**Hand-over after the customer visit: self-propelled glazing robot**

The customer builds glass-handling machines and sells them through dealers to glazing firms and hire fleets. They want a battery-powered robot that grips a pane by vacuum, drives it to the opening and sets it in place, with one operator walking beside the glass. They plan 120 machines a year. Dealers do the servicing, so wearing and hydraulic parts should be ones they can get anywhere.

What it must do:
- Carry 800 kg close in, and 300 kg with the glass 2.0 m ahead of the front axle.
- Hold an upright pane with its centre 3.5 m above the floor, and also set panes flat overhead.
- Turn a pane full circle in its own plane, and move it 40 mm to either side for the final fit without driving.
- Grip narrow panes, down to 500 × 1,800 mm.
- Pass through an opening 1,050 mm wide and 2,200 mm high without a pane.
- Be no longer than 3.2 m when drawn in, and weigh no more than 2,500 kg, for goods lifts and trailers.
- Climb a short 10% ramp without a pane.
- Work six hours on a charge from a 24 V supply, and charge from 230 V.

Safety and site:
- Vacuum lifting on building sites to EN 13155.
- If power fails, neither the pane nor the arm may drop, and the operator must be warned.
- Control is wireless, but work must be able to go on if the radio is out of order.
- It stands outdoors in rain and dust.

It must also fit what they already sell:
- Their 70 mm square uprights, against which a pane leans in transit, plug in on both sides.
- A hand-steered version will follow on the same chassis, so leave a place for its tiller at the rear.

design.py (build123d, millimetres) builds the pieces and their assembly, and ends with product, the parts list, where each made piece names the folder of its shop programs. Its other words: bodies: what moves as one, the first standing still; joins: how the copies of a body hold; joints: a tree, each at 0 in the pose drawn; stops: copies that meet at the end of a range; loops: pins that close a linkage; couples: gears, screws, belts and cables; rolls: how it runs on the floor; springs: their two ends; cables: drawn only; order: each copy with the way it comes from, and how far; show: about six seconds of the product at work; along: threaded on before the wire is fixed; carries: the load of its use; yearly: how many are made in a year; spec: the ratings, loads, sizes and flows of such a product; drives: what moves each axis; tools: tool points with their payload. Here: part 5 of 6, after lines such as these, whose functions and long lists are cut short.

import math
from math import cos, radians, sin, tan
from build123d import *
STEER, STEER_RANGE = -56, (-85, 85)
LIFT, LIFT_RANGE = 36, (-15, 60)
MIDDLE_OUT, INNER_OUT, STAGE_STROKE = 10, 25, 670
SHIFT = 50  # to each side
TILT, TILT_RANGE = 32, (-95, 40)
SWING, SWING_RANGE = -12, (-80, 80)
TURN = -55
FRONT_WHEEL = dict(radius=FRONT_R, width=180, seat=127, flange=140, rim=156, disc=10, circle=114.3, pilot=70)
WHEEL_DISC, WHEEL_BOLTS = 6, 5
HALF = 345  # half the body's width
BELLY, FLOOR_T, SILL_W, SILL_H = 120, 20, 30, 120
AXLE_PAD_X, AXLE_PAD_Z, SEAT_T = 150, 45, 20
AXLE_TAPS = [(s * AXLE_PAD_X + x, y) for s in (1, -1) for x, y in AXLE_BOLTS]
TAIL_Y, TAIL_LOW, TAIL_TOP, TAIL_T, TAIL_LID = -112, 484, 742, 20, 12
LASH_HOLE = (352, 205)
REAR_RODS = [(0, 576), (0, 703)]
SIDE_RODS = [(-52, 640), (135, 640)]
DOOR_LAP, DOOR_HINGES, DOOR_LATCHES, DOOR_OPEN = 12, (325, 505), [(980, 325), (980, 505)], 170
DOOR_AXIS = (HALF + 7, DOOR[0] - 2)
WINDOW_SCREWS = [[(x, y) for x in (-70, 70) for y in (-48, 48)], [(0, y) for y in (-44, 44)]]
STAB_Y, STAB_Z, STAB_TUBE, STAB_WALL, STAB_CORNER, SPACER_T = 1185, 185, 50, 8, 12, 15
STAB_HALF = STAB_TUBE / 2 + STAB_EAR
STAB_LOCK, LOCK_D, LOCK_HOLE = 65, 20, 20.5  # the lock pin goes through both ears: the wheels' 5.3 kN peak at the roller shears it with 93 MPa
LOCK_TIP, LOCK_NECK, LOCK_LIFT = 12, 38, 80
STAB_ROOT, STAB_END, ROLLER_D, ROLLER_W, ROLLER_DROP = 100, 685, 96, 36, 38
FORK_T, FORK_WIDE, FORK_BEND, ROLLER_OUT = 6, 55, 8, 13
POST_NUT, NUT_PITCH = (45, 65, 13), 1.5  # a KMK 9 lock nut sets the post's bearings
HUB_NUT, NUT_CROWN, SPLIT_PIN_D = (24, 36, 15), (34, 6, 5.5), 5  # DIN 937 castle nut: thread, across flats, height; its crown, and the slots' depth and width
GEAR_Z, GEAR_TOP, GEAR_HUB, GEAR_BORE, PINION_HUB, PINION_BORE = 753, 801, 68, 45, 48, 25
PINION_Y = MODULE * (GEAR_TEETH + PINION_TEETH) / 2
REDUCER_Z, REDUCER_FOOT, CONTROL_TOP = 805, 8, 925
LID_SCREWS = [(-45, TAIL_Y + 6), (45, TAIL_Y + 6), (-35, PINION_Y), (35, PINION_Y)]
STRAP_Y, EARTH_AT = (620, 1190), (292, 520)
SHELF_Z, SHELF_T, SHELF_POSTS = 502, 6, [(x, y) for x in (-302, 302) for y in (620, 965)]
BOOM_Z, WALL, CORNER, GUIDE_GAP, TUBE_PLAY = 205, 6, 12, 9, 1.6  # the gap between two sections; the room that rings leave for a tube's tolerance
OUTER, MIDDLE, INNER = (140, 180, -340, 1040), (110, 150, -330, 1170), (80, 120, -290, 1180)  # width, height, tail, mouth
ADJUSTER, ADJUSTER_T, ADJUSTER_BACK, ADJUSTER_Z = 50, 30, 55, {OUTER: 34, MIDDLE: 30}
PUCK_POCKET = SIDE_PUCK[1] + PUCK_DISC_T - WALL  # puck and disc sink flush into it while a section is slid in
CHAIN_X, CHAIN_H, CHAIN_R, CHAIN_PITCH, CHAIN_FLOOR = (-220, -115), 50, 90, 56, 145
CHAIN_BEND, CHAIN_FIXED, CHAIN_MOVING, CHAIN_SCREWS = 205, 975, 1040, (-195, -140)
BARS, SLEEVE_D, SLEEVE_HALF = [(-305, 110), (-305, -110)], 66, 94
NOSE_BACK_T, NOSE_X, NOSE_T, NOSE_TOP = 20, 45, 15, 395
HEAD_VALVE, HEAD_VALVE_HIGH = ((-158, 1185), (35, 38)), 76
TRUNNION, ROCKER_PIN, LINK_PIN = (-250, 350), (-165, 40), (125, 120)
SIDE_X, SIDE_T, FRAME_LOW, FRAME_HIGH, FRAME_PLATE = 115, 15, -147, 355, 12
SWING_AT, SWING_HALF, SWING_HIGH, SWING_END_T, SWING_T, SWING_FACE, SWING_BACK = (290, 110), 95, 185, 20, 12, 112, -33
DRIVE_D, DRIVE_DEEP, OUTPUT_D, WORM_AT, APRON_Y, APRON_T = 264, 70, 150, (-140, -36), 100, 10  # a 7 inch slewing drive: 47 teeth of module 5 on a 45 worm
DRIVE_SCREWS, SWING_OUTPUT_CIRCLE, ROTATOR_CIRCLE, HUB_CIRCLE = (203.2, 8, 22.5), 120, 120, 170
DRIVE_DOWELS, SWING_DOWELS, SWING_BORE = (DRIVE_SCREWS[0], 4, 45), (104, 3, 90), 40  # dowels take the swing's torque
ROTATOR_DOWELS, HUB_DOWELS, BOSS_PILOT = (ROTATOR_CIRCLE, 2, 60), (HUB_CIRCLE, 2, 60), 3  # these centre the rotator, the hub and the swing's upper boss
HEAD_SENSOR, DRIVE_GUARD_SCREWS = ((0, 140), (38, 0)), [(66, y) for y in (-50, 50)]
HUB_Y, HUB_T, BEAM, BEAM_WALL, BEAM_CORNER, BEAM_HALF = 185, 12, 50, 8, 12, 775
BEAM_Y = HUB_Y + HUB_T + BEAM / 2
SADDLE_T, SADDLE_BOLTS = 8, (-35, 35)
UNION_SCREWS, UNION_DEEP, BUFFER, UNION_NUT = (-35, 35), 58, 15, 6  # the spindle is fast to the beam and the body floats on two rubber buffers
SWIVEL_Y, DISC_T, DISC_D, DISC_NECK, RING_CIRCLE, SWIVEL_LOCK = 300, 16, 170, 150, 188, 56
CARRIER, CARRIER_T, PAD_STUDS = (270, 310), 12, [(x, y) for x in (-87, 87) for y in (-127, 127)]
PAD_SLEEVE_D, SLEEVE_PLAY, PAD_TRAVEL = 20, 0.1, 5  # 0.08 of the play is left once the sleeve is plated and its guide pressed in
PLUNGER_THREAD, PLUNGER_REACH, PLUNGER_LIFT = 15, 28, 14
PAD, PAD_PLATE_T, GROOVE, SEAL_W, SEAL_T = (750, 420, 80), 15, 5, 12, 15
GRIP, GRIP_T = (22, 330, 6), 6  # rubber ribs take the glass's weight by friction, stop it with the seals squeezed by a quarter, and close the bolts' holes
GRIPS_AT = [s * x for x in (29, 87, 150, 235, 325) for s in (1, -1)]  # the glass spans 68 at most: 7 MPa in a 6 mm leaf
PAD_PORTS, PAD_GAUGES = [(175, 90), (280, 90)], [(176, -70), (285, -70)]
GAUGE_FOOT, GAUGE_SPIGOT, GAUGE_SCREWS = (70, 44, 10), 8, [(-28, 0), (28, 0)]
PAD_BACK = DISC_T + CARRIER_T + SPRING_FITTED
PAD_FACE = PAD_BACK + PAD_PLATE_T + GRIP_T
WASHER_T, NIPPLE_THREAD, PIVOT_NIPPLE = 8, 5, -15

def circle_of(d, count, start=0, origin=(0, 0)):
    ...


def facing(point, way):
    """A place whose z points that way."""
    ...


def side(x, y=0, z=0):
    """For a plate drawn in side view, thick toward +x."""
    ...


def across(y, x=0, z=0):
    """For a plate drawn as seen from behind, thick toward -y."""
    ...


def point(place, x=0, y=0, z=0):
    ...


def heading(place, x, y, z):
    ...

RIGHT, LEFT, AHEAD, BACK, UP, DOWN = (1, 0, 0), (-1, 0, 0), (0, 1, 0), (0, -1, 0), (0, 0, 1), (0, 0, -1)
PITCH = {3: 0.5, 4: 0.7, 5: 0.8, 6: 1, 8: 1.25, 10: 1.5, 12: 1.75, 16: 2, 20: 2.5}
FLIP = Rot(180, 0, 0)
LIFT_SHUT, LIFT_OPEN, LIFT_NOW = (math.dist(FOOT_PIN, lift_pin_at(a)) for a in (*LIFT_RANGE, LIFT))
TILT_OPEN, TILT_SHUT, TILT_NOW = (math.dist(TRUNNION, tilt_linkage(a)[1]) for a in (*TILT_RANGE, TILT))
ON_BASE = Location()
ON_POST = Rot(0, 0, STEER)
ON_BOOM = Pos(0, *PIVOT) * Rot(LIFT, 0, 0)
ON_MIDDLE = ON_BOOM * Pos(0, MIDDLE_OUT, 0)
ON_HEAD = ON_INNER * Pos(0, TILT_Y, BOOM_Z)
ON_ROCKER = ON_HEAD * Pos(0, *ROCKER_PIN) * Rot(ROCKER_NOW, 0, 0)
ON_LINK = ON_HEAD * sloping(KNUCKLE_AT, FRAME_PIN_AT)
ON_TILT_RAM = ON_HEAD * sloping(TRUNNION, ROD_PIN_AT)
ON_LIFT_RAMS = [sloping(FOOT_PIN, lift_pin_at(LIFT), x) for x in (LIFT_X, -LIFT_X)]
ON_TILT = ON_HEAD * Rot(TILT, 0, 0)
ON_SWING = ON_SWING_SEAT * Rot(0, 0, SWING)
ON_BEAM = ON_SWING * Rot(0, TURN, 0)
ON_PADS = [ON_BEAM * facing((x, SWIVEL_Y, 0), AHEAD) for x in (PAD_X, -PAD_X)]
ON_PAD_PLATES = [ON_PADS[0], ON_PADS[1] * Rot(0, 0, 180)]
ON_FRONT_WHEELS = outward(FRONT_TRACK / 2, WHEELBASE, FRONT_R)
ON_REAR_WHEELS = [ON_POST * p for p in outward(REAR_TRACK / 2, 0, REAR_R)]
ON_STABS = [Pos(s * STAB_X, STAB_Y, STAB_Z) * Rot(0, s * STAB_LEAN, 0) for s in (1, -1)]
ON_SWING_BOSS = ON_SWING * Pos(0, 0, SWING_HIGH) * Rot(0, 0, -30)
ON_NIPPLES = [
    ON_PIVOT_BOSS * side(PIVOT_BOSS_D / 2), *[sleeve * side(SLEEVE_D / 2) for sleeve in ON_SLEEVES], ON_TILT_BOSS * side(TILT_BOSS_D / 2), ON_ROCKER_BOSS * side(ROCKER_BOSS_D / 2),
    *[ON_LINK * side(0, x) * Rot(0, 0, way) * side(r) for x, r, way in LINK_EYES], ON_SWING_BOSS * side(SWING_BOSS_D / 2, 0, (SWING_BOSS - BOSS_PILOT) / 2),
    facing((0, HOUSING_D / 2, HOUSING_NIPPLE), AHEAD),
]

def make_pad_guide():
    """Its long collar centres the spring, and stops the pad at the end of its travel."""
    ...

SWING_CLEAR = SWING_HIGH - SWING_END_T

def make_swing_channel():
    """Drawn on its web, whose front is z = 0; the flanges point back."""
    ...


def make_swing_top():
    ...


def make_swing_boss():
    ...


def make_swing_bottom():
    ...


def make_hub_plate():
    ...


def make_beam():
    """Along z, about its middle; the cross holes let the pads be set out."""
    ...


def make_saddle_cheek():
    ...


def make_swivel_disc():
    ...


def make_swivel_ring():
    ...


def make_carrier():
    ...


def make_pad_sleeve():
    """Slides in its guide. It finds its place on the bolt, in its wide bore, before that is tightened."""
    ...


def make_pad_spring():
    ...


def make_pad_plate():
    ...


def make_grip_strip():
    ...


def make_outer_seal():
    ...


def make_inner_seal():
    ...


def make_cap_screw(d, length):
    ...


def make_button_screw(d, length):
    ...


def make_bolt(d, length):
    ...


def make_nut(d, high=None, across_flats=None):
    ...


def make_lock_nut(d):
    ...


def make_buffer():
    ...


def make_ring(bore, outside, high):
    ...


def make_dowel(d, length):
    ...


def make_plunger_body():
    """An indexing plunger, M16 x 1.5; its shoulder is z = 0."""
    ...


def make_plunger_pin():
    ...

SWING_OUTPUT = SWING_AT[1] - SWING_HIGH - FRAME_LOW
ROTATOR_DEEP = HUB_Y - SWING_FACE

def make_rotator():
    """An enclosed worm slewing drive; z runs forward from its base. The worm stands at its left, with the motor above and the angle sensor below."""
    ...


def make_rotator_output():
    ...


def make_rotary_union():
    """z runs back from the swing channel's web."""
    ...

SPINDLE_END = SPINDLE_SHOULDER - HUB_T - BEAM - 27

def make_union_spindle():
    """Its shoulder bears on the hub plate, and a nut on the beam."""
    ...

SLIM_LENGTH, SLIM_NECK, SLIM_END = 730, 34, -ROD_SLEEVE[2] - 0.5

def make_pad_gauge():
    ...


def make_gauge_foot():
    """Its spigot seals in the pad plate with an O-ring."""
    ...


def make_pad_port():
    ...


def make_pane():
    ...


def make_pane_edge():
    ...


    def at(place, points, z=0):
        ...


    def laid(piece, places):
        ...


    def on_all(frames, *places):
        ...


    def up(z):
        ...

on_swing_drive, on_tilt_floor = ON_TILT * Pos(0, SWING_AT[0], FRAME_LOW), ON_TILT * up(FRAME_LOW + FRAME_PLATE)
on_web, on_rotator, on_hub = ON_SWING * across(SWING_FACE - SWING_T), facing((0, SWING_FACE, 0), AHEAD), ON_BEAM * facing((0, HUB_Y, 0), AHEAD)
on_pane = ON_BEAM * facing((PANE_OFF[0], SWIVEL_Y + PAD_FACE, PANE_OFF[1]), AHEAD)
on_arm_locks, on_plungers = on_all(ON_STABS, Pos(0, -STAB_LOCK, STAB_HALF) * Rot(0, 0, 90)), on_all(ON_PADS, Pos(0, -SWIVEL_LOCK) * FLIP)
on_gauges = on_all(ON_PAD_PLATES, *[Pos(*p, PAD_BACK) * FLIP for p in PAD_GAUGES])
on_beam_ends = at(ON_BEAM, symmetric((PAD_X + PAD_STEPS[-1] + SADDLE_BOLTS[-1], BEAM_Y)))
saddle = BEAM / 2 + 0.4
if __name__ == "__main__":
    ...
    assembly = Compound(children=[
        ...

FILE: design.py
        *laid(make_dowel(12, 24), at(on_swing_drive, circle_of(*DRIVE_DOWELS), FRAME_PLATE - 24)),  # Drive dowel
        ON_SWING * across(SWING_FACE) * make_swing_channel(),  # Swing channel-1
        ON_SWING * up(SWING_CLEAR) * make_swing_top(),  # Swing top-1
        ON_SWING_BOSS * make_swing_boss(),  # Swing boss-1
        ON_SWING * up(-SWING_HIGH) * make_swing_bottom(),  # Swing bottom-1
        *laid(make_cap_screw(12, 40), at(ON_SWING, circle_of(SWING_OUTPUT_CIRCLE, 6), -SWING_CLEAR)),  # Swing screw
        *laid(make_dowel(16, 30), at(ON_SWING, circle_of(*SWING_DOWELS), -SWING_HIGH - 15)),  # Swing dowel
        ON_SWING * on_rotator * make_rotator(),  # Rotator-1
        ON_BEAM * on_rotator * make_rotator_output(),  # Rotator output-1
        *laid(make_cap_screw(12, 30), at(on_web, circle_of(ROTATOR_CIRCLE, 6, 30))),  # Rotator screw
        *laid(make_dowel(12, 24), at(ON_SWING * on_rotator, circle_of(*ROTATOR_DOWELS), -SWING_T) + at(on_hub, circle_of(*HUB_DOWELS), HUB_T - 24)),  # Rotator dowel
        on_web * make_rotary_union(),  # Rotary union-1
        on_web * make_union_spindle(),  # Union spindle-1
        *laid(make_buffer(), at(on_web, [(x, 0) for x in UNION_SCREWS])),  # Union buffer
        *laid(make_cap_screw(6, 12), at(on_web, [(x, 0) for x in UNION_SCREWS], BUFFER + 6)),  # Union screw
        on_hub * up(HUB_T + BEAM) * make_nut(20, UNION_NUT, 26),  # Union nut-1
        # beam and pads
        on_hub * make_hub_plate(),  # Hub plate-1
        *laid(make_cap_screw(12, 30), at(on_hub, circle_of(HUB_CIRCLE, 6, 30), HUB_T)),  # Hub screw
        ON_BEAM * side(0, BEAM_Y) * make_beam(),  # Beam-1
        *laid(make_bolt(10, 65), on_all(on_beam_ends, up(BEAM / 2))),  # Stop bolt
        *laid(make_lock_nut(10), on_all(on_beam_ends, FLIP * up(BEAM / 2))),  # Stop nut
        *laid(make_saddle_cheek(), on_all(ON_PADS, across(saddle + SADDLE_T), across(-saddle))),  # Saddle cheek
        *laid(make_swivel_disc(), ON_PADS),  # Swivel disc
        *laid(make_bolt(10, 80), on_all(ON_PADS, *[across(-saddle - SADDLE_T, x, BEAM_Y - SWIVEL_Y) for x in SADDLE_BOLTS])),  # Saddle bolt
        *laid(make_lock_nut(10), on_all(ON_PADS, *[facing((x, saddle + SADDLE_T, BEAM_Y - SWIVEL_Y), AHEAD) for x in SADDLE_BOLTS])),  # Saddle nut
        *laid(make_plunger_body(), on_plungers),  # Plunger body
        *laid(make_plunger_pin(), on_plungers),  # Plunger pin
        *laid(make_swivel_ring(), ON_PADS),  # Swivel ring
        *laid(make_cap_screw(6, 20), on_all(ON_PADS, *[Pos(*p, 2) * FLIP for p in circle_of(RING_CIRCLE, 6)])),  # Ring screw
        *laid(make_carrier(), on_all(ON_PADS, up(DISC_T))),  # Pad carrier
        *laid(make_pad_guide(), on_all(ON_PADS, *at(ON_BASE, PAD_STUDS, DISC_T + CARRIER_T))),  # Pad guide
        *laid(make_pad_sleeve(), on_all(ON_PADS, *at(ON_BASE, PAD_STUDS, DISC_T))),  # Pad sleeve
        *laid(make_pad_spring(), on_all(ON_PADS, *at(ON_BASE, PAD_STUDS, DISC_T + CARRIER_T))),  # Pad spring
        *laid(make_ring(13, 37, 3), on_all(ON_PADS, *at(ON_BASE, PAD_STUDS, DISC_T - 3))),  # Pad washer
        *laid(make_bolt(12, 70), on_all(ON_PADS, *[Pos(*p, DISC_T - 3) * FLIP for p in PAD_STUDS])),  # Pad bolt
        *laid(make_pad_plate(), on_all(ON_PAD_PLATES, up(PAD_BACK))),  # Pad plate
        *laid(make_outer_seal(), on_all(ON_PAD_PLATES, up(PAD_BACK + PAD_PLATE_T - GROOVE))),  # Outer seal
        *laid(make_inner_seal(), on_all(ON_PAD_PLATES, up(PAD_BACK + PAD_PLATE_T - GROOVE))),  # Inner seal
        *laid(make_grip_strip(), on_all(ON_PAD_PLATES, *[Pos(x, 0, PAD_FACE - GRIP_T) for x in GRIPS_AT])),  # Grip strip
        *laid(make_pad_gauge(), on_gauges),  # Pad gauge
        *laid(make_gauge_foot(), on_gauges),  # Gauge foot
        *laid(make_button_screw(5, 16), on_all(on_gauges, *at(ON_BASE, GAUGE_SCREWS, GAUGE_FOOT[2]))),  # Gauge screw
        *laid(make_pad_port(), on_all(ON_PAD_PLATES, *[Pos(*p, PAD_BACK) * FLIP for p in PAD_PORTS])),  # Pad port
        on_pane * make_pane(),  # Pane-1
        on_pane * make_pane_edge(),  # Pane edge-1
    ])


# ======== Product

PURPLE, BLACK, ZINC = "#8c3a98 paint", "#1c1c1e paint", "zinc steel"
S355, S235, DC01, ALLOY = "structural steel S355", "mild steel S235", "steel DC01", "alloy steel 42CrMo4"  # the last is bought quenched and tempered


def made(material, finish, names):
    return {name: {"folder": name.lower().replace(" ", "_"), "material": material, "finish": finish} for name in names.split(", ")}


def standard(size, names):
    return {name: {"bought": size, "finish": ZINC} for name in names.split(", ")}


def bought(name, grams, finish="black plastic", threads=(), **more):
    return {"bought": name, "grams": grams, "finish": finish, **({"threads": list(threads)} if threads else {}), **more}


def thread(d, start, way, length, pitch=None, male=False):
    return {"male": male, "d": d, "pitch": pitch or PITCH[d], "from": list(start), "to": [s + w * length for s, w in zip(start, way)]}


def taps(d, points, z, way, length):
    return [thread(d, (*p, z), way, length) for p in points]


def copies(text):
    """ "Sill-1:2, Floor" gives Sill-1, Sill-2 and Floor-1."""
    names = []
    for item in text.split(", "):
        name, _, numbers = item.partition("-")
        first, _, last = (numbers or "1").partition(":")
        names += [f"{name}-{k}" for k in range(int(first), int(last or first) + 1)]
    return names


def joined(how, *pairs):
    """Each pair is "copies + copies"; one copy is joined to many, and lists of one length are joined in turn."""
    joins = []
    for text in pairs:
        a, b = map(copies, text.split(" + "))
        joins += [[x, y, how] for x, y in (zip(a, b) if len(a) == len(b) else ((x, y) for x in a for y in b))]
    return joins


AXLE = "drive axle with differential, 40:1, 24 V 2 kW motor, speed sensor and 35 N m spring-applied brake"
REDUCER = "worm reducer size 63, 30:1, with 32 cm3 orbital motor, 40 bar cross relief and angle sensor"
SWING_DRIVE = "heavy 7 inch worm slewing drive, 47:1, module 5, 3.5 kN m, with 100 cm3 orbital motor, 125 bar cross relief and angle sensor"
ROTATOR = "worm slewing drive 73:1 with 32 cm3 orbital motor and absolute angle sensor"
LIFT_RAM, MIDDLE_RAM = "hydraulic cylinder 70/40 x 440, 210 bar, with counterbalance valve, hand lowering knob and pressure sensor", "hydraulic cylinder 50/30 x 670, 210 bar, with holding valves"
INNER_RAM, SHIFT_RAM = "hydraulic cylinder 40/22 x 670, 210 bar, neck mounted, fed through its rod, with a 28 mm rod head", "hydraulic cylinder 50/25 x 100, 210 bar, flange mounted"
TILT_RAM = "hydraulic cylinder 80/40 x 330, 210 bar, trunnion mounted, with counterbalance valve"
FRONT_TYRE, REAR_TYRE = "wheel 18x7-10, foam-filled turf tyre on a steel rim", "wheel 16x6.50-8, foam-filled turf tyre on a steel rim"
HINGE, LATCH, PLUNGER = "weld-on lift-off hinge 10 x 64", "quarter-turn latch with wing handle", "spring indexing plunger M16x1.5, 10 mm pin, T handle"
LOCK_PIN, PAD_GAUGE = "ball-lock pin 20 x 80 with T handle, hardened steel, 400 kN in double shear", "flange-mounted vacuum gauge 40 mm, 8 mm spigot with O-ring"
UNION, CHAIN = "rotary union, 2 ways, for vacuum", "energy chain 40 x 85, R 90, 2 m, with end brackets and strain relief"
PANEL_THREAD = [thread(22, (0, 0, 0), DOWN, 14, 1, True)]

pieces = {
    **made(S355, PURPLE, "Floor, Sill, Rear member, Bulkhead, Rail, Axle seat, Bumper, Column side, Column back, Column front, Column cap, Spine plate, Pivot boss"),
    **made(S355, PURPLE, "Foot side, Foot top, Foot back, Foot bottom, Foot web, Foot ring, Tail side, Tail end, Tail top, Tail bottom, Steering housing, Tiller plate"),
    **made(S355, PURPLE, "Rear doubler, Reducer stand, Socket band, Swing stop, Swing channel"),
    **made(S355, PURPLE, "Lashing lug, Socket spacer, Socket, Arm stop, Hood frame, Right rear wall, Left rear wall, Roof rib, Rear rib, Nose bar, Cross member, Battery tray"),
    **made(S355, PURPLE, "Steering post, Rear axle, Brace lug, Stabiliser arm, Stabiliser ear"),
    **made(S355, PURPLE, "Outer boom, Cheek, Cheek boss, Tail plate, Lifting bar, Fork boss, Fork spacer, Fork top, Fork ear, Outer ring, Sensor plate, Pad doubler, Adjuster, Middle boom, Collar, Middle ring"),
    **made(S355, "#d8d8d2 paint", "Inner boom, Stabiliser lug"),
    **made(S355, PURPLE, "Nose back, Nose plate, Guide sleeve, Valve shelf, End plate, Cross plate, Carriage arm, Tilt boss, Rocker plate, Rocker boss, Tilt link"),
    **made(S355, PURPLE, "Tilt side, Link boss, Tilt top, Tilt bottom, Tilt apron, Knee strip, Swing top, Swing boss, Swing bottom, Hub plate, Beam"),
    **made(S355, BLACK, "Tiller socket, Saddle cheek, Swivel disc, Pad carrier"),
    **made(DC01, PURPLE, "Roof, Hood nose, Right panel, Right front panel, Left panel, Left front panel, Vent cover, Door"),
    **made(S235, PURPLE, "Control lid, Roller fork, Drive guard"),
    **made(S235, BLACK, "Handset tray"),
    **made(DC01, BLACK, "Right cover, Left cover, Instrument plate, Access plate, Chain tray, Gauge guard, Side guard, Valve guard, Gear guard, Board cover"),
    **made(S235, ZINC, "Rear weight, Side weight, Ballast washer, Ballast ledge, Ledge ear, Gland cover, Shelf, Shelf post, Battery rail, Battery strap, Brace plate, Keeper"),
    **made("steel C45", ZINC, "Rear hub, Pin washer, Bar washer, Roller sleeve, Pad sleeve, Rod sleeve, Puck disc, Ledge bar"),
    **made(ALLOY, "chrome", "Pivot pin, Foot pin, Lift pin, Ram pin, Stabiliser pin, Guide bar, Tilt pin, Rocker pin, Knuckle pin, Stub pin, Brace pin"),
    **made(ALLOY, "blackened steel", "Steering gear, Steering pinion"),
    **made("phosphor bronze", "bronze", "Pad guide"),
    "Pivot bush": bought("flanged bronze bush ISO 4379 F 50 x 60 x 50, flange faced to 4.5", 408, "bronze", material="phosphor bronze"),
    "Bar bush": bought("flanged bronze bush ISO 4379 F 45 x 55 x 45", 343, "bronze", material="phosphor bronze"),
    "Link bush": bought("flanged bronze bush ISO 4379 F 45 x 55 x 30, cut to 15, flange faced to 4", 129, "bronze", material="phosphor bronze"),
    "Pin bush": bought("flanged bronze bush ISO 4379 F 30 x 38 x 20, cut to 15", 70, "bronze", material="phosphor bronze"),
    **made("stainless steel 304", "stainless steel", "Hose tray, Swivel ring, Outer shim, Middle shim, Puck shim, Rating plate, Pendant plate, Hub spacer"),
    **made("spring steel", ZINC, "Pad spring"),
    **made("acetal (POM)", "white plastic", "Roller, Outer wear pad, Middle wear pad, Tail puck, Side puck"),
    **made("aluminium 6061-T6", BLACK, "Pad plate"),
    **made("foam", "black rubber", "Outer seal, Inner seal"),
    **made("rubber NBR", "black rubber", "Grip strip"),
    **made("FR4", "green plastic", "Driver board"),
    # Screws of 10 mm and more are class 10.9. Each screw that has no lock nut goes in with thread locker.
    **standard("ISO4017 M12x40", "Axle bolt"), **standard("ISO4017 M12x20", "Wheel bolt"), **standard("ISO4017 M10x30", "Ledge bolt"),
    **standard("ISO4017 M12x70", "Roller bolt, Pad bolt"), **standard("ISO4017 M10x20", "Pivot bolt, Ledge bar bolt"), **standard("ISO4017 M10x80", "Saddle bolt"),
    **standard("ISO4017 M10x65", "Stop bolt"), **standard("ISO7380 M10x20", "Brace screw"), **standard("ISO7380 M6x12", "Roof screw, Guard screw"),
    **standard("ISO7380 M6x8", "Panel screw, Vent screw, Cover screw, Board cover screw"), **standard("ISO7380 M6x10", "Gland screw"), **standard("ISO7380 M5x10", "Cam screw, Instrument screw, Window screw"),
    **standard("ISO7380 M6x16", "Lid screw, Chain screw"), **standard("ISO7380 M8x16", "Tray screw, Cheek screw, Drive guard screw"), **standard("ISO7380 M8x12", "Tiller screw"), **standard("ISO7380 M3x6", "Rating screw"),
    **standard("ISO4762 M10x30", "Reducer screw"), **standard("ISO4762 M10x35", "Post screw"), **standard("ISO4762 M6x16", "Floor screw"), **standard("ISO4762 M3x6", "Board screw"),
    **standard("ISO4762 M6x10", "Shelf screw, Sensor screw"), **standard("ISO4762 M8x20", "Keeper screw, Stub screw"), **standard("ISO4762 M6x35", "Clamp screw"),
    **standard("ISO4762 M16x45", "Middle rod screw"), **standard("ISO4762 M12x35", "Rod screw"), **standard("ISO4762 M6x12", "Valve screw, Union screw, Rail screw, Earth screw"),
    **standard("ISO4762 M10x25", "Shift screw, Peg screw"), **standard("ISO4762 M12x40", "Swing screw"), **standard("ISO4762 M12x55", "Sleeve screw"),
    **standard("ISO4762 M12x30", "Hub screw, Rotator screw, Swing drive screw"), **standard("ISO4762 M6x20", "Ring screw"), **standard("ISO10642 M10x20", "Pin screw, Bar screw"),
    **standard("ISO4026 M20x35", "Adjusting screw"), **standard("ISO4035 M20", "Adjusting nut"), **standard("ISO7040 M20", "Ballast nut"),
    **standard("ISO7040 M12", "Roller nut"), **standard("ISO7040 M10", "Saddle nut, Rod nut, Stop nut"),
    **standard("ISO7380 M5x16", "Gauge screw"), **standard("ISO7040 M6", "Chain nut"), **standard("STANDOFF M3x12", "Standoff"),
    **standard("ROD M10x365", "Strap rod"), **standard("ROD M10x400", "Shelf rod"), **standard("ROD M20x232", "Rear rod"), **standard("ROD M20x352", "Side rod"),
    **standard("ISO2338 10x12", "Pad dowel"), **standard("ISO2338 10x24", "Reducer dowel"), **standard("ISO2338 12x24", "Drive dowel, Rotator dowel"), **standard("ISO2338 16x30", "Swing dowel"),
    **{name: bought("washer ISO 7093, 13 x 37 x 3", 22, ZINC, material="steel") for name in ("Pad washer", "Eye washer")},
    "Sleeve washer": bought("hardened washer DIN 6340, 13 x 35 x 5", 32, "blackened steel", material="steel"),
    "Hose clamp": bought("aluminium twin clamp DIN 3015-3 for two hoses of 11 mm, with its cover plate", 70, "aluminium"),
    "Neck nut": bought("thin nut M30x1.5", 60, ZINC, [thread(30, (0, 0, 0), UP, 10, 1.5)], material="steel"),
    "Union nut": bought("thin self-locking nut M20x1.5", 14, ZINC, [thread(20, (0, 0, 0), UP, UNION_NUT, 1.5)], material="steel"),
    "Hub nut": bought("castle nut DIN 937 M24x1.5", 62, ZINC, [thread(HUB_NUT[0], (0, 0, 0), UP, HUB_NUT[2] - NUT_CROWN[1], NUT_PITCH)], material="steel"),
    "Split pin": bought("split pin ISO 1234 5 x 45", 7, ZINC, material="steel", set=True),
    "Lug bush": bought("wrapped plain bush ISO 3547 45 x 50 x 20, PTFE on steel, 250 MPa static", 55, "steel", material="steel"),
    "Post nut": bought("bearing lock nut KMK 9, M45x1.5, with locking insert", 150, "steel", [thread(POST_NUT[0], (0, 0, 0), UP, POST_NUT[2], NUT_PITCH)], material="steel"),
    "Union buffer": bought("rubber-metal buffer 15 x 15, M6 stud and M6 socket", 9, "black rubber", [thread(6, (0, 0, 0), DOWN, 10, male=True), thread(6, (0, 0, BUFFER), DOWN, 8)]),
    "Cover plug": bought("blanking plug for a 22.5 hole", 3, "black rubber", material="rubber EPDM"),
    "Roof seal": bought("rubber sealing strip 12 x 4, cut to length", 11, "black rubber", material="rubber EPDM"),
    "Switch nut": bought("panel nut M22x1", 3, threads=[thread(22, (0, 0, 0), UP, 5, 1)]),
    "Latch nut": bought("panel nut M16x1", 5, ZINC, [thread(16, (0, 0, 0), UP, 5, 1)], material="steel"),
    "Eye bolt": bought("eye bolt DIN 580 M10", 110, ZINC, [thread(10, (0, 0, 0), DOWN, 17, male=True)], material="steel"),
    "Shackle": bought("D shackle 10 mm", 130, ZINC, [thread(12, (0, 0, -9), DOWN, 10)], material="steel"),
    "Shackle pin": bought("screw pin of a D shackle 10 mm", 45, "#c0281e paint", [thread(12, (0, 0, -28), DOWN, 10, male=True)], material="steel"),
    "Gear key": bought("parallel key DIN 6885 A 14x9x56", 52, "steel", material="steel"),
    "Pinion key": bought("parallel key DIN 6885 A 8x7x45", 19, "steel", material="steel"),
    "Inner cone": bought("tapered roller bearing 32008", 180, "steel"), "Inner cup": bought("tapered roller bearing 32008", 95, "steel"),
    "Outer cone": bought("tapered roller bearing 32006", 110, "steel"), "Outer cup": bought("tapered roller bearing 32006", 60, "steel"),
    # The rubber coats of the lip seals are 0.3 oversize as sold; they are drawn as fitted
    "Hub seal": bought("lip seal 50 x 68 x 8, NBR", 22, "black rubber", material="rubber NBR"),
    "Spacer seal": bought("lip seal 40 x 55 x 7 with dust lip, NBR", 14, "black rubber", material="rubber NBR"),
    "Gear seal": bought("lip seal 68 x 90 x 10 with dust lip, NBR", 42, "black rubber", material="rubber NBR"),
    "Grease nipple": bought("grease nipple DIN 71412 A M6", 3, ZINC, [thread(6, (0, 0, 0), DOWN, NIPPLE_THREAD, male=True)], material="steel"),
    "Post cone": bought("tapered roller bearing 32011", 370, "steel"), "Post cup": bought("tapered roller bearing 32011", 190, "steel"),
    "Post seal": bought("lip seal 70 x 95 x 10, NBR", 45, "black rubber", material="rubber NBR"),
    "Drive axle": bought(AXLE, 62000, BLACK, taps(12, AXLE_TAPS, AXLE_PAD_Z, DOWN, 24)),
    "Half shaft": bought(AXLE, 6000, "steel", taps(12, circle_of(FRONT_WHEEL["circle"], WHEEL_BOLTS), FRONT_WHEEL["disc"], DOWN, 15)),
    "Front rim": bought(FRONT_TYRE, 5000, "#c4c6c8 paint"), "Front tyre": bought(FRONT_TYRE, 21000, "#565652 rubber", material="rubber NR"),
    "Rear rim": bought(REAR_TYRE, 3500, "#c4c6c8 paint"), "Rear tyre": bought(REAR_TYRE, 17000, "#565652 rubber", material="rubber NR"),
    "Steering reducer": bought(REDUCER, 11500, BLACK, taps(6, [(x, 0) for x, _ in LID_SCREWS[2:]], CONTROL_TOP - REDUCER_Z, DOWN, 14)),

    "Reducer shaft": bought(REDUCER, 700, "steel", taps(10, [(0, 0)], GEAR_Z - REDUCER_Z + 0.5, UP, 16)),
    "Swing drive": bought(SWING_DRIVE, 27000, BLACK, taps(12, circle_of(*DRIVE_SCREWS), 0, DOWN, 24) + taps(8, DRIVE_GUARD_SCREWS, -DRIVE_DEEP, UP, 16)),
    "Swing output": bought(SWING_DRIVE, 13000, BLACK, taps(12, circle_of(SWING_OUTPUT_CIRCLE, 6), SWING_OUTPUT, DOWN, 24)),
    "Rotator": bought(ROTATOR, 18000, BLACK, taps(12, circle_of(ROTATOR_CIRCLE, 6, 30), 0, UP, 22)),
    "Rotator output": bought(ROTATOR, 7000, BLACK, taps(12, circle_of(HUB_CIRCLE, 6, 30), ROTATOR_DEEP, DOWN, 24)),
    "Rotary union": bought(UNION, 300, "aluminium"),
    "Union spindle": bought(UNION, 600, "brass", [thread(20, (0, 0, SPINDLE_END), UP, 32, 1.5, True)]),
    "Lift barrel": bought(LIFT_RAM, 14000, BLACK), "Lift rod": bought(LIFT_RAM, 7500, "chrome"),
    "Middle barrel": bought(MIDDLE_RAM, 9500, BLACK), "Middle rod": bought(MIDDLE_RAM, 4500, "chrome", [thread(16, (0, 0, 0), BACK, 28)]),
    "Inner barrel": bought(INNER_RAM, 4400, BLACK, [thread(30, (0, 0, 0), AHEAD, SLIM_NECK, 1.5, True)]),
    "Inner rod": bought(INNER_RAM, 2600, "chrome", [thread(12, (0, SLIM_END, 0), BACK, 26)]),
    "Rod valve": bought("double counterbalance valve, 210 bar, in a steel banjo manifold for two rod-fed cylinders", 3000, BLACK),
    "Shift barrel": bought(SHIFT_RAM, 1900, BLACK), "Shift rod": bought(SHIFT_RAM, 1150, "chrome", [thread(12, (0, 0, 0), BACK, 24)]),
    "Tilt barrel": bought(TILT_RAM, 10500, BLACK), "Tilt rod": bought(TILT_RAM, 5800, "chrome"),
    "Energy chain": bought(CHAIN, 2000, "#2a2a2a plastic"),
    "Chain end": bought(CHAIN, 1400, "#2a2a2a plastic", [thread(6, (CHAIN_MOVING, NOSE_TOP, x - CHAIN_X[0]), BACK, 16) for x in CHAIN_SCREWS]),
    "Battery": bought("sealed lead-acid battery 12 V 195 Ah, with capped M8 front terminals", 58000),
    "Power pack": bought("hydraulic power pack 24 V 2.2 kW, 180 bar, 6 l/min, 8 l tank, with filter, 200 bar relief valve and motor relay", 26000, BLACK),
    "Charger": bought("sealed battery charger 230 V to 24 V 25 A, IP65", 4500, "aluminium"),
    "Charging panel": bought("charging panel with 230 V inlet, 6.3 A fuse, 30 mA residual-current breaker, earth terminal and charge display", 600, threads=taps(5, WINDOW_SCREWS[0], 0, DOWN, 8)),
    "Earth terminal": bought("ring terminal M6 with toothed washer, for the earth wire", 3, "brass", material="copper"),
    "Isolator": bought("battery isolator switch 24 V 300 A, 500 A for 5 minutes", 350, threads=taps(5, WINDOW_SCREWS[1], 0, DOWN, 8)),
    "Contactor": bought("main contactor 24 V coil, 300 A, 500 A for 2 minutes, with auxiliary contact", 700),
    "Main fuse": bought("covered fuse holder with 250 A main fuse, 30 A charging fuse, 30 A control fuse and two 10 A vacuum fuses", 270),
    **{name: bought("rubber grommet strip, cut to length", grams, "black rubber", material="rubber NBR") for name, grams in (("Wall trim", 10), ("Bulkhead trim", 35), ("Column trim", 9))},
    "Vacuum pump": bought("diaphragm vacuum pump 24 V 60 W, -80 kPa, with check valve and pressure switch", 2200, "aluminium"),
    "Vacuum tank": bought("vacuum reserve tank 4 l", 3200, BLACK),
    "Valve bank": bought("proportional valve bank, 4 sections with ports open to tank at rest, 24 V 0.8 A coils", 9500, "aluminium"),
    "Head valve bank": bought("selector valve bank, 5 functions with pilot check valves, four 24 V 0.8 A coils", 3800, "aluminium", taps(6, [(0, -20), (0, 20)], HEAD_VALVE_HIGH, DOWN, 12)),
    "Traction controller": bought("traction controller 24 V 350 A with brake output", 1700),
    "Converter": bought("DC converter 24 V to 12 V 5 A", 300, "aluminium"),
    "Machine controller": bought("mobile machine controller 24 V, RS-485, 8 outputs of 4 A", 600),
    "Radio receiver": bought("radio control receiver 12 V with two-channel stop relay and two-button release relay", 450, "#e0b020 plastic"),
    "Aerial": bought("low-profile aerial 433 MHz, M16 stud", 70, threads=[thread(16, (0, 0, 0), DOWN, 8, 1.5, True)]),
    "Handset": bought("cordless radio handset with two joysticks", 1200),
    "Relay box": bought("sealed fuse and relay box 24 V: 40 A key relay, blade fuses of 2, 2, 5, 5 and 10 A", 350),
    "Vacuum monitor": bought("vacuum monitor 24 V, two separate channels with 10 A pump relays that hold on under load, and power-failure alarm on a 9 V cell", 300),
    "Safety relay": bought("two-channel safety relay 24 V in a sealed case, three contacts of 8 A", 300, "#e0b020 plastic"),
    "Inclinometer": bought("two-axis inclinometer 12 V, 4 to 20 mA", 200, "#707478 paint"),
    "Length sensor": bought("draw-wire length sensor 3 m, 12 V, 4 to 20 mA", 600),
    "Gauge block": bought("vacuum valve block, two circuits, 24 V release valves and two gauges", 2400, BLACK),
    "Vacuum filter": bought("in-line vacuum filter with water trap and slide valve", 220),
    "Manual tube": bought("manual holder tube 80 x 345", 350),
    "Stop button": bought("emergency stop button 22 mm, two break contacts 24 V 6 A", 60, "#d02018 plastic", PANEL_THREAD),
    "Reset button": bought("push button 22 mm 24 V", 30, "#30a050 plastic", PANEL_THREAD),
    "Buzzer": bought("buzzer 22 mm, 6 to 28 V", 25, threads=PANEL_THREAD),
    "Key switch": bought("key switch 22 mm 24 V 6 A, off, radio and pendant, with one make and two changeover contacts", 70, "chrome", PANEL_THREAD),
    "Battery meter": bought("voltmeter 22 mm 24 V", 25, threads=PANEL_THREAD),
    "Pendant socket": bought("panel socket 22 mm, 12 poles, with cap", 50, threads=PANEL_THREAD),
    "Vacuum switch": bought("digital vacuum switch 24 V with panel clip", 70, "#d8d8d8 plastic"),
    "Status lamp": bought("signal lamp 24 V 2 W", 90, "#30d070 plastic", [thread(16, (0, 0, 0), DOWN, 8, 1.5, True)]),
    "Pad gauge": bought(PAD_GAUGE, 55, "chrome"), "Gauge foot": bought(PAD_GAUGE, 40),
    "Pad port": bought("push-in fitting M10x1 for 8 mm tube", 20, "brass", [thread(10, (0, 0, 0), DOWN, 9, 1, True)]),
    "Hinge pin": bought(HINGE, 22, PURPLE, material="mild steel S235"), "Hinge socket": bought(HINGE, 16, PURPLE, material="mild steel S235"),
    "Latch body": bought(LATCH, 25, "chrome", [thread(16, (0, 0, 0), DOWN, 14, 1, True)]),
    "Latch handle": bought(LATCH, 25, "chrome", [thread(5, (0, 0, -14), UP, 10)]),
    "Latch cam": bought("cam for a quarter-turn latch, 42 mm", 20, ZINC, material="steel"),
    "Plunger body": bought(PLUNGER, 70, "brass", [thread(16, (0, 0, 0), DOWN, PLUNGER_THREAD, 1.5, True)]), "Plunger pin": bought(PLUNGER, 80, "blackened steel"),
    "Lock pin": bought(LOCK_PIN, 300, "#c8b060 steel"), "Lock handle": bought(LOCK_PIN, 50),
    "Pane": bought("insulating glass unit 2200 x 1000 x 24", 63000, "clear", material="glass", prop=True),
    "Pane edge": bought("insulating glass unit 2200 x 1000 x 24", 4000, "black rubber", prop=True),
}
pieces["Floor"]["threads"] = taps(10, SHELF_POSTS + [(0, y) for y in STRAP_Y], 0, UP, FLOOR_T)
pieces["Tail side"]["threads"], pieces["Tail end"]["threads"] = taps(20, SIDE_RODS, 0, UP, TAIL_T), taps(20, REAR_RODS, 0, UP, TAIL_T)
pieces["Adjuster"]["threads"] = taps(20, [(0, 0)], PUCK_POCKET, UP, ADJUSTER_T - PUCK_POCKET)

bodies = {name: copies(text) for name, text in {
    "chassis": "Floor",
    "right front wheel": "Half shaft-1, Front rim-1, Front tyre-1, Wheel bolt-1:5",
    "left front wheel": "Half shaft-2, Front rim-2, Front tyre-2, Wheel bolt-6:10",
    "post": "Steering post, Rear axle, Brace lug, Brace plate-1:2, Brace pin-1:3, Brace screw-1:6, Post screw, Inner cone-1:2, Outer cone-1:2, Hub spacer-1:2, Hub nut-1:2, Split pin-1:2, Post cone-1:2, Gear key, Steering gear, Post nut",
    "right rear wheel": "Rear hub-1, Inner cup-1, Outer cup-1, Hub seal-1, Spacer seal-1, Rear rim-1, Rear tyre-1, Wheel bolt-11:15",
    "left rear wheel": "Rear hub-2, Inner cup-2, Outer cup-2, Hub seal-2, Spacer seal-2, Rear rim-2, Rear tyre-2, Wheel bolt-16:20",
    "pinion": "Reducer shaft, Pinion key, Steering pinion, Pin washer-11, Pin screw-11",
    "right shackle": "Shackle-1, Shackle pin-1", "left shackle": "Shackle-2, Shackle pin-2",
    "door": "Door, Hinge socket-1:2, Latch body-1:2, Latch nut-1:2",
    "lower latch": "Latch handle-1, Latch cam-1, Cam screw-1",
    "upper latch": "Latch handle-2, Latch cam-2, Cam screw-2",
    "right stabiliser": "Stabiliser arm-1, Stabiliser ear-1:2, Roller fork-1, Roller sleeve-1, Roller bolt-1, Roller nut-1, Stabiliser pin-1, Bar washer-9:10, Bar screw-9:10",
    "left stabiliser": "Stabiliser arm-2, Stabiliser ear-3:4, Roller fork-2, Roller sleeve-2, Roller bolt-2, Roller nut-2, Stabiliser pin-2, Bar washer-11:12, Bar screw-11:12",
    "right roller": "Roller-1", "left roller": "Roller-2", "right arm lock": "Lock pin-1, Lock handle-1", "left arm lock": "Lock pin-2, Lock handle-2",
    "boom": "Outer boom, Cheek-1:2, Cheek boss-1:2, Tail plate, Lifting bar, Fork boss-1:2, Fork top-1:2, Fork ear-1:2, Fork spacer, Outer ring, Sensor plate, Pad doubler-1:2, Adjuster-1:4, Rating plate, Rating screw-1:4, Pivot pin, Keeper-1:2, Keeper screw-1:4, Pivot bolt-1:2, "
    "Lift pin, Eye washer-1:2, Eye bolt-1:2, Chain tray, Hose tray, Manual tube, Vacuum filter-1:2, Cheek screw-1:10, Gauge block, Inclinometer, Length sensor, Sensor screw-1:6, Gauge guard, Side guard, Guard screw-1:2, Hose clamp-4, Clamp screw-4, Chain screw-3:4, Chain nut-1:2, "
    "Energy chain, Outer shim-1:2, Outer wear pad-1:2, Peg screw-1:4, Side puck-1:4, Puck disc-1:4, Adjusting screw-1:4, Adjusting nut-1:4, Middle barrel, Ram pin, Pin washer-3:4, Pin screw-3:4",
    "right lift barrel": "Lift barrel-1", "left lift barrel": "Lift barrel-2", "right lift rod": "Lift rod-1", "left lift rod": "Lift rod-2",
    "middle section": "Middle boom, Collar, Middle ring, Pad doubler-3:4, Adjuster-5:8, Puck shim-1:3, Tail puck-1:3, Outer shim-3, Outer wear pad-3, Pad dowel-1:2, Middle shim-1:2, Middle wear pad-1:2, Peg screw-5:8, "
    "Side puck-5:8, Puck disc-5:8, Adjusting screw-5:8, Adjusting nut-5:8, Middle rod, Middle rod screw, Inner barrel-1:2, Neck nut-1:2",
    "inner section": "Inner boom, Puck shim-4:6, Tail puck-4:6, Middle shim-3, Middle wear pad-3, Pad dowel-3:4, Grease nipple-2:3, Inner rod-1:2, Rod valve, Rod sleeve-1:2, Sleeve washer-1:2, Sleeve screw-1:2, "
    "Nose back, Nose plate-1:2, Guide sleeve-1:2, Valve shelf, Head valve bank, Valve screw-1:4, Valve guard, Guard screw-3:4, Chain end, Chain screw-1:2, Bar bush-1:4, Shift barrel, Shift screw-1:2",
    "carriage": "End plate-1:2, Cross plate, Carriage arm-1:2, Tilt boss, Grease nipple-4, Bar bush-5:6, Guide bar-1:2, Bar washer-1:4, Bar screw-1:4, Shift rod, Rod screw, Stub pin-1:2, Stub screw-1:4, Rocker pin, Pin washer-5:6, Pin screw-5:6",
    "tilt barrel": "Tilt barrel", "tilt rod": "Tilt rod",
    "rocker": "Rocker plate-1:2, Rocker boss, Grease nipple-5, Pin bush-1:2, Knuckle pin-1:2, Pin washer-7:10, Pin screw-7:10",
    "link": "Tilt link, Pin bush-3:4, Link bush-1:2, Grease nipple-6:7",
    "tilt frame": "Tilt side-1:2, Link boss-1:2, Tilt top, Tilt bottom, Tilt apron, Knee strip-1:2, Tilt pin-1:2, Bar washer-5:8, Bar screw-5:8, Hose clamp-1:2, Clamp screw-1:2, "
    "Swing stop-1:2, Inclinometer-2, Sensor screw-7:8, Swing drive, Swing drive screw-1:8, Drive dowel-1:4, Drive guard, Drive guard screw-1:2, Stub pin-3, Stub screw-5:6",
    "swing frame": "Swing output, Swing channel, Swing top, Swing boss, Swing bottom, Pin bush-5, Grease nipple-8, Swing screw-1:6, Swing dowel-1:3, Rotator, Rotator screw-1:6, Rotator dowel-1:2, Rotary union, Union buffer-1:2, Union screw-1:2",
    "beam": "Rotator output, Union spindle, Union nut, Hub plate, Hub screw-1:6, Rotator dowel-3:4, Beam, Stop bolt-1:2, Stop nut-1:2, Saddle cheek-1:4, Swivel disc-1:2, Saddle bolt-1:4, Saddle nut-1:4, Plunger body-1:2",
    "right pad lock": "Plunger pin-1", "left pad lock": "Plunger pin-2",
    "right pad": "Swivel ring-1, Ring screw-1:6, Pad carrier-1, Pad guide-1:4, Pad spring-1:4",
    "left pad": "Swivel ring-2, Ring screw-7:12, Pad carrier-2, Pad guide-5:8, Pad spring-5:8",
    "right pad plate": "Pad plate-1, Pad sleeve-1:4, Pad washer-1:4, Pad bolt-1:4, Outer seal-1, Inner seal-1, Grip strip-1:10, Pad gauge-1:2, Gauge foot-1:2, Gauge screw-1:4, Pad port-1:2",
    "left pad plate": "Pad plate-2, Pad sleeve-5:8, Pad washer-5:8, Pad bolt-5:8, Outer seal-2, Inner seal-2, Grip strip-11:20, Pad gauge-3:4, Gauge foot-3:4, Gauge screw-5:8, Pad port-3:4, Pane, Pane edge",
}.items()}

joins = joined(  # MAG fillet welds
    "weld",
    "Floor + Sill-1:2, Rear member, Bulkhead, Column side-1:2, Cross member-1:2", "Sill-1 + Cross member-1:2", "Sill-2 + Cross member-1:2", "Battery tray + Cross member-1:2", "Column side-1:2 + Cross member", "Sill-1:2 + Rear member", "Sill-1:2 + Bulkhead", "Rail-1:2 + Bulkhead", "Rail-1:2 + Bumper", "Rail-1:2 + Axle seat-1:2",
    "Column side-1:2 + Rear member", "Column side-1:2 + Column back", "Column side-1:2 + Column front", "Column side-1:2 + Column cap", "Column side-1:2 + Spine plate", "Column side-1:2 + Pivot boss",
    "Column side-1:2 + Foot top-1:2", "Column side-1:2 + Foot back-1:2", "Column side-1:2 + Foot bottom-1:2", "Column side-1:2 + Foot ring-1:2", "Column side-1:2 + Tail side-1:2",
    "Foot side-1:2 + Foot top-1:2", "Foot side-1:2 + Foot back-1:2", "Foot side-1:2 + Foot bottom-1:2", "Foot back-1:2 + Foot top-1:2", "Foot back-1:2 + Foot bottom-1:2",
    "Column side-1:2 + Foot web-1:2", "Foot side-1:2 + Foot web-1:2", "Foot top-1:2 + Foot web-1:2", "Foot bottom-1:2 + Foot web-1:2",
    "Tail side-1:2 + Tail end", "Tail side-1:2 + Tail top", "Tail side-1:2 + Tail bottom", "Steering housing + Tail top, Tail bottom", "Tiller plate + Tail top, Tiller socket", "Lashing lug-1:2 + Rear member",
    "Sill-1:2 + Socket spacer-1:2", "Socket-1:2 + Socket spacer-1:2", "Sill-1:2 + Arm stop-1:2", "Sill-1:2 + Stabiliser lug-1:2", "Socket-1:2 + Stabiliser lug-1:2", "Sill-1:2 + Hood frame-1:2",
    "Hood frame-1:2 + Right rear wall, Left rear wall", "Column side-1:2 + Right rear wall, Left rear wall", "Hood frame-1 + Roof rib-1:2, Nose bar-1:2", "Hood frame-2 + Roof rib-1:2, Nose bar-1:2", "Hood frame-1:2 + Rear rib-1:2",
    "Rear member + Rear doubler-1:2", "Tail top + Reducer stand-1:2", "Socket-1 + Socket band-1:2", "Socket-2 + Socket band-3:4", "Ballast ledge + Ledge ear-1:2",
    "Right panel + Hinge pin-1:2", "Door + Hinge socket-1:2", "Steering post + Rear axle, Brace lug",
    "Stabiliser arm-1 + Stabiliser ear-1:2", "Stabiliser arm-2 + Stabiliser ear-3:4", "Stabiliser arm-1:2 + Roller fork-1:2",
    "Outer boom + Cheek-1:2, Outer ring, Sensor plate, Pad doubler-1:2, Adjuster-1:4", "Cheek-1:2 + Tail plate", "Cheek-1:2 + Fork spacer", "Cheek-1:2 + Lifting bar", "Cheek-1:2 + Cheek boss-1:2", "Cheek-1:2 + Fork boss-1:2", "Cheek-1:2 + Fork top-1:2", "Fork top-1:2 + Fork ear-1:2",
    "Middle boom + Collar, Middle ring, Pad doubler-3:4, Adjuster-5:8", "Nose back + Inner boom, Nose plate-1:2, Valve shelf", "Nose plate-1 + Guide sleeve-1:2", "Nose plate-2 + Guide sleeve-1:2",
    "Cross plate + End plate-1:2, Carriage arm-1:2", "Tilt boss + Carriage arm-1:2", "Rocker boss + Rocker plate-1:2",
    "Tilt side-1:2 + Tilt top", "Tilt side-1:2 + Tilt bottom", "Tilt side-1:2 + Link boss-1:2", "Tilt side-1:2 + Knee strip-1:2", "Tilt side-1:2 + Swing stop-1:2", "Tilt bottom + Tilt apron",
    "Swing channel + Swing top, Swing bottom", "Swing top + Swing boss", "Hub plate + Beam", "Swivel disc-1 + Saddle cheek-1:2", "Swivel disc-2 + Saddle cheek-3:4",
) + joined(
    "press",
    "Pivot boss + Pivot bush-1:2", "Stabiliser lug-1 + Lug bush-1:2", "Stabiliser lug-2 + Lug bush-3:4", "Rocker boss + Pin bush-1:2", "Tilt link + Pin bush-3:4, Link bush-1:2", "Swing boss + Pin bush-5",
    "Guide sleeve-1 + Bar bush-1:2", "Guide sleeve-2 + Bar bush-3:4", "Tilt boss + Bar bush-5:6", "Steering housing + Post cup-1:2, Post seal, Gear seal", "Steering post + Post cone-1",
    *[f"Rear hub-{k} + Inner cup-{k}, Outer cup-{k}, Hub seal-{k}, Spacer seal-{k}" for k in (1, 2)], "Reducer stand-1:2 + Reducer dowel-1:2", "Shelf + Standoff-1:12",
    "Middle boom + Pad dowel-1:2", "Inner boom + Pad dowel-3:4", "Tilt bottom + Drive dowel-1:4", "Swing bottom + Swing dowel-1:3",
    "Swing channel + Rotator dowel-1:2", "Hub plate + Rotator dowel-3:4", "Pad carrier-1 + Pad guide-1:4", "Pad carrier-2 + Pad guide-5:8",
) + joined(
    "glue",
    "Pad plate-1:2 + Outer seal-1:2", "Pad plate-1:2 + Inner seal-1:2", "Pad plate-1 + Grip strip-1:10", "Pad plate-2 + Grip strip-11:20",
    "Right rear wall, Left rear wall + Wall trim-1:2", "Bulkhead + Bulkhead trim", "Column back + Column trim", "Roof + Roof seal-1:2",
) + joined("clamp", "Instrument plate + Vacuum switch-1:2") + joined("snap", "Right cover, Left cover + Cover plug-1:2") + joined("rests", "Handset + Handset tray")


def joint(name, kind, on, moves, frame, axis, reach=None, now=0, **more):
    limits = {"range": [round(end - now, 3) for end in reach]} if reach else {}
    return {"name": name, "type": kind, "on": on, "moves": moves, "at": point(frame), "axis": heading(frame, *axis), **limits, **more}


SIDES = ("right", "left")
joints = [
    joint("steering", "hinge", "chassis", "post", Pos(0, 0, 600), UP, STEER_RANGE, STEER),
    joint("pinion", "hinge", "chassis", "pinion", Pos(0, PINION_Y, REDUCER_Z), UP),
    *[joint(f"{s} front wheel", "hinge", "chassis", f"{s} front wheel", Pos(wheel.position), LEFT) for s, wheel in zip(SIDES, ON_FRONT_WHEELS)],
    *[joint(f"{s} rear wheel", "hinge", "post", f"{s} rear wheel", Pos(wheel.position) * ON_POST, LEFT) for s, wheel in zip(SIDES, ON_REAR_WHEELS)],
    joint("lift", "hinge", "chassis", "boom", ON_BOOM, RIGHT, LIFT_RANGE, LIFT),
    *[joint(f"{s} lift foot", "hinge", "chassis", f"{s} lift barrel", ram, RIGHT) for s, ram in zip(SIDES, ON_LIFT_RAMS)],
    *[joint(f"{s} lift stroke", "slide", f"{s} lift barrel", f"{s} lift rod", ram * Pos(0, 600), AHEAD, (LIFT_SHUT, LIFT_OPEN), LIFT_NOW) for s, ram in zip(SIDES, ON_LIFT_RAMS)],
    joint("middle stage", "slide", "boom", "middle section", ON_BOOM * Pos(0, OUTER[3], BOOM_Z), AHEAD, (0, STAGE_STROKE), MIDDLE_OUT),
    joint("inner stage", "slide", "middle section", "inner section", ON_MIDDLE * Pos(0, MIDDLE[3], BOOM_Z), AHEAD, (0, STAGE_STROKE), INNER_OUT),
    joint("side shift", "slide", "inner section", "carriage", ON_HEAD * Pos(0, *BARS[0]), RIGHT, (-SHIFT, SHIFT)),
    joint("tilt", "hinge", "carriage", "tilt frame", ON_HEAD, RIGHT, TILT_RANGE, TILT),
    joint("rocker", "hinge", "carriage", "rocker", ON_ROCKER, RIGHT),
    joint("link", "hinge", "rocker", "link", ON_LINK, RIGHT),
    joint("trunnion", "hinge", "carriage", "tilt barrel", ON_TILT_RAM, RIGHT),
    joint("tilt stroke", "slide", "tilt barrel", "tilt rod", ON_TILT_RAM, AHEAD, (TILT_SHUT, TILT_OPEN), TILT_NOW),
    joint("swing", "hinge", "tilt frame", "swing frame", ON_SWING, UP, SWING_RANGE, SWING),
    joint("rotation", "hinge", "swing frame", "beam", ON_SWING * Pos(0, HUB_Y), AHEAD, (-180, 180), TURN),
    # A spring inside each plunger pushes it home and a hand pulls it out
    *[joint(f"{s} pad lock", "slide", "beam", f"{s} pad lock", pad * Pos(0, -SWIVEL_LOCK), DOWN, (0, PLUNGER_LIFT), holds_by="hand") for s, pad in zip(SIDES, ON_PADS)],
    *[joint(f"{s} pad", "hinge", "beam", f"{s} pad", pad, UP, after={f"{s} pad lock": PLUNGER_LIFT}, holds_by=[f"Plunger pin-{k + 1}", f"Pad carrier-{k + 1}"]) for k, (s, pad) in enumerate(zip(SIDES, ON_PADS))],
    joint("right pad travel", "slide", "right pad", "right pad plate", ON_PADS[0] * Pos(*PAD_STUDS[0], DISC_T), DOWN, (0, PAD_TRAVEL)),
    joint("left pad travel", "slide", "left pad", "left pad plate", ON_PADS[1] * Pos(*PAD_STUDS[0], DISC_T), DOWN, (0, PAD_TRAVEL), after={"right pad travel": PAD_TRAVEL}),
    *[joint(f"{s} stabiliser", "hinge", "chassis", f"{s} stabiliser", arm, (0, 0, 1 - 2 * k), (0, 90), after={f"{s} arm lock": LOCK_LIFT}, holds_by=[f"Lock pin-{k + 1}", f"Stabiliser lug-{k + 1}"]) for k, (s, arm) in enumerate(zip(SIDES, ON_STABS))],
    *[joint(f"{s} arm lock", "slide", f"{s} stabiliser", f"{s} arm lock", arm * Pos(0, -STAB_LOCK, STAB_HALF), UP, (0, 2 * STAB_HALF + LOCK_TIP), comes_out=True) for s, arm in zip(SIDES, ON_STABS)],
    *[joint(f"{s} roller", "hinge", f"{s} stabiliser", f"{s} roller", arm * Pos(hand * ROLLER_OUT, -STAB_END - STAB_TUBE / 2, -ROLLER_DROP), AHEAD) for s, arm, hand in zip(SIDES, ON_STABS, (1, -1))],
    *[joint(f"{s} shackle", "hinge", "chassis", f"{s} shackle", Pos(hand * (HALF - 5), *LASH_HOLE), RIGHT, slack=True) for s, hand in zip(SIDES, (1, -1))],
    joint("door", "hinge", "chassis", "door", Pos(*DOOR_AXIS, DOOR_HINGES[0]), DOWN, (0, DOOR_OPEN), after={"lower latch": 90, "upper latch": -90}),
    *[joint(f"{s} latch", "hinge", "door", f"{s} latch", Pos(HALF, *p), RIGHT) for s, p in zip(("lower", "upper"), DOOR_LATCHES)],
]
ends = {j["name"]: j.get("range") for j in joints}
stops = [
    {"joint": name, "at": end, "between": copies(between)}
    for name, between in {
        "right lift stroke": "Lift rod-1, Lift barrel-1", "left lift stroke": "Lift rod-2, Lift barrel-2", "middle stage": "Middle rod, Middle barrel",
        "inner stage": "Inner rod, Inner barrel", "side shift": "Shift rod, Shift barrel", "tilt stroke": "Tilt rod, Tilt barrel",
        "right pad lock": "Plunger pin-1, Plunger body-1", "left pad lock": "Plunger pin-2, Plunger body-2",
    }.items() for end in ends[name]
] + [
    *[{"joint": f"{s} stabiliser", "at": 0, "between": [f"Stabiliser arm-{k}", f"Arm stop-{k}"]} for k, s in enumerate(SIDES, 1)],
    *[{"joint": f"{s} stabiliser", "at": 90, "between": [f"Stabiliser ear-{2 * k - 1}", f"Socket-{k}"]} for k, s in enumerate(SIDES, 1)],
    *[{"joint": f"{s} arm lock", "at": 0, "between": [f"Lock pin-{k}", f"Stabiliser ear-{2 * k - 1}"]} for k, s in enumerate(SIDES, 1)],
    *[{"joint": f"{s} pad travel", "at": 0, "between": [f"Pad washer-{4 * k}", f"Pad carrier-{k}"]} for k, s in enumerate(SIDES, 1)],
    *[{"joint": f"{s} pad travel", "at": PAD_TRAVEL, "between": [f"Pad plate-{k}", f"Pad guide-{4 * k}"]} for k, s in enumerate(SIDES, 1)],
    *[{"joint": "swing", "at": end, "between": ["Swing bottom-1", f"Swing stop-{k}"]} for k, end in enumerate(ends["swing"], 1)],
    {"joint": "door", "at": 0, "between": ["Door-1", "Right panel-1"]},
]
springs = [
    {"copy": f"Pad spring-{4 * k + n}", "from": [f"{s} pad", point(pad, *stud, DISC_T + CARRIER_T)], "to": [f"{s} pad plate", point(pad, *stud, PAD_BACK)]}
    for k, (s, pad) in enumerate(zip(SIDES, ON_PADS)) for n, stud in enumerate(PAD_STUDS, 1)
]
loops = [
    *[{"between": [f"{s} lift rod", "boom"], "at": point(ram, 0, LIFT_NOW), "axis": RIGHT} for s, ram in zip(SIDES, ON_LIFT_RAMS)],
    {"between": ["link", "tilt frame"], "at": point(ON_TILT, 0, *LINK_PIN), "axis": RIGHT},
    {"between": ["tilt rod", "rocker"], "at": point(ON_TILT_RAM, 0, TILT_NOW), "axis": RIGHT},
]

# Rated at 180 bar and peak at the relief valve's 200; the pump's 6 l/min set the speeds. The steering's own relief is 40 bar, and the swing's 125.
# The lever of the lift runs from 240 to 376 and that of the tilt from 96 to 166: each is given at its mean
drives = [
    {"joint": "steering", "by": copies("Steering reducer, Reducer shaft"), "rated": 700, "peak": 760, "speed": 12, "brake": True},
    *[{"joint": f"{s} front wheel", "by": ["Drive axle-1", f"Half shaft-{k}"], "rated": 180, "peak": 600, "speed": 280, "brake": True} for k, s in enumerate(SIDES, 1)],
    {"joint": "lift", "by": copies("Lift barrel, Lift rod"), "rated": 44000, "peak": 49000, "speed": 2.2, "brake": True},
    {"joint": "middle stage", "by": copies("Middle barrel, Middle rod"), "rated": 33500, "peak": 37000, "speed": 50, "brake": True},
    {"joint": "inner stage", "by": copies("Inner barrel, Inner rod"), "rated": 43000, "peak": 47700, "speed": 40, "brake": True},
    {"joint": "side shift", "by": copies("Shift barrel, Shift rod"), "rated": 25000, "peak": 28000, "speed": 10, "brake": True},
    {"joint": "tilt", "by": copies("Tilt barrel, Tilt rod"), "rated": 9000, "peak": 10000, "speed": 5, "brake": True},
    {"joint": "swing", "by": copies("Swing drive, Swing output"), "rated": 3500, "peak": 3700, "speed": 5, "brake": True},
    {"joint": "rotation", "by": copies("Rotator, Rotator output"), "rated": 1800, "peak": 2000, "speed": 9, "brake": True},
]


# ======== Order of assembly


def put(text, way=UP, travel=80, frame=ON_BASE, **more):
    names = [text] if text.startswith("@") else copies(text)
    return {"put": names, "from": heading(frame, *way), "travel": travel, **more}


def led(text, *moves, frame=ON_BASE):
    """Goes in by several straight moves, given from its place outward."""
    names = [text] if text.startswith("@") else copies(text)
    return {"put": names, "path": [list(Vector(heading(frame, *move)) * Vector(move).length) for move in moves]}


def in_turn(text, way=UP, travel=80, frame=ON_BASE):
    """Copies that touch each other, one after another from the same side."""
    return [put(name, way, travel, frame) for name in copies(text)]


def opposed(text, travel=80, frame=ON_BASE, way=RIGHT):
    """Of each kind, the first half of the copies comes from one side and the second half from the other."""
    steps = []
    for names in map(copies, text.split(", ")):
        half = len(names) // 2
        steps += [put(", ".join(names[:half]), way, travel, frame), put(", ".join(names[half:]), [-w for w in way], travel, frame)]
    return steps


def group(name, *steps):
    return {"group": name, "steps": list(steps)}


def drawn_out(*sections):
    """The sliding sections stand partly out while their wear pads are slipped in."""
    return {name: list(Vector(heading(ON_BOOM, *AHEAD)) * 200) for steps in sections for step in steps for name in step.get("put", []) if name[0] != "@"}


def lot(name, k, count):
    """The k-th lot, from 0, of so many copies."""
    return f"{name}-{k * count + 1}:{(k + 1) * count}"


def nipple(n, travel=30):
    return put(f"Grease nipple-{n}", UP, travel, ON_NIPPLES[n - 1])


def hub_group(k):
    n, wheel = k + 1, ON_REAR_WHEELS[k]
    return group(f"{SIDES[k]} hub", put(f"Rear hub-{n}"), put(f"Inner cone-{n}, Inner cup-{n}", DOWN, 40, wheel), put(f"Hub seal-{n}", DOWN, 40, wheel), put(f"Outer cone-{n}, Outer cup-{n}", UP, 40, wheel), put(f"Spacer seal-{n}", UP, 40, wheel))


def wheel_steps(k):
    wheel = ON_REAR_WHEELS[k]
    return [
        *in_turn(f"Hub spacer-{k + 1}, Hub nut-{k + 1}", UP, 40, wheel), put(f"Split pin-{k + 1}", RIGHT, 50, wheel),
        put(f"Rear rim-{k + 1}, Rear tyre-{k + 1}", UP, 200, wheel), put(lot("Wheel bolt", k + 2, WHEEL_BOLTS), UP, 100, wheel),
    ]


def stabiliser_steps(k):
    n, out, arm = k + 1, (RIGHT, LEFT)[k], ON_STABS[k]
    return [
        group(f"{SIDES[k]} roller", put(f"Roller-{n}"), put(f"Roller sleeve-{n}", AHEAD)),
        group(
            f"{SIDES[k]} stabiliser", put(f"Stabiliser arm-{n}"), put(lot("Stabiliser ear", k, 2), AHEAD), put(f"Roller fork-{n}", BACK),
            put(f"@{SIDES[k]} roller", DOWN, 100, arm), put(f"Roller bolt-{n}", BACK), put(f"Roller nut-{n}", AHEAD, 30),
        ),
        *opposed(lot("Lug bush", k, 2), 40, arm, UP), put(f"@{SIDES[k]} stabiliser", out, 200, arm), put(f"Stabiliser pin-{n}", UP, 100, arm),
        *opposed(f"{lot('Bar washer', 4 + k, 2)}, {lot('Bar screw', 4 + k, 2)}", 40, arm, UP), put(f"Lock pin-{n}, Lock handle-{n}", UP, 110, arm),
    ]
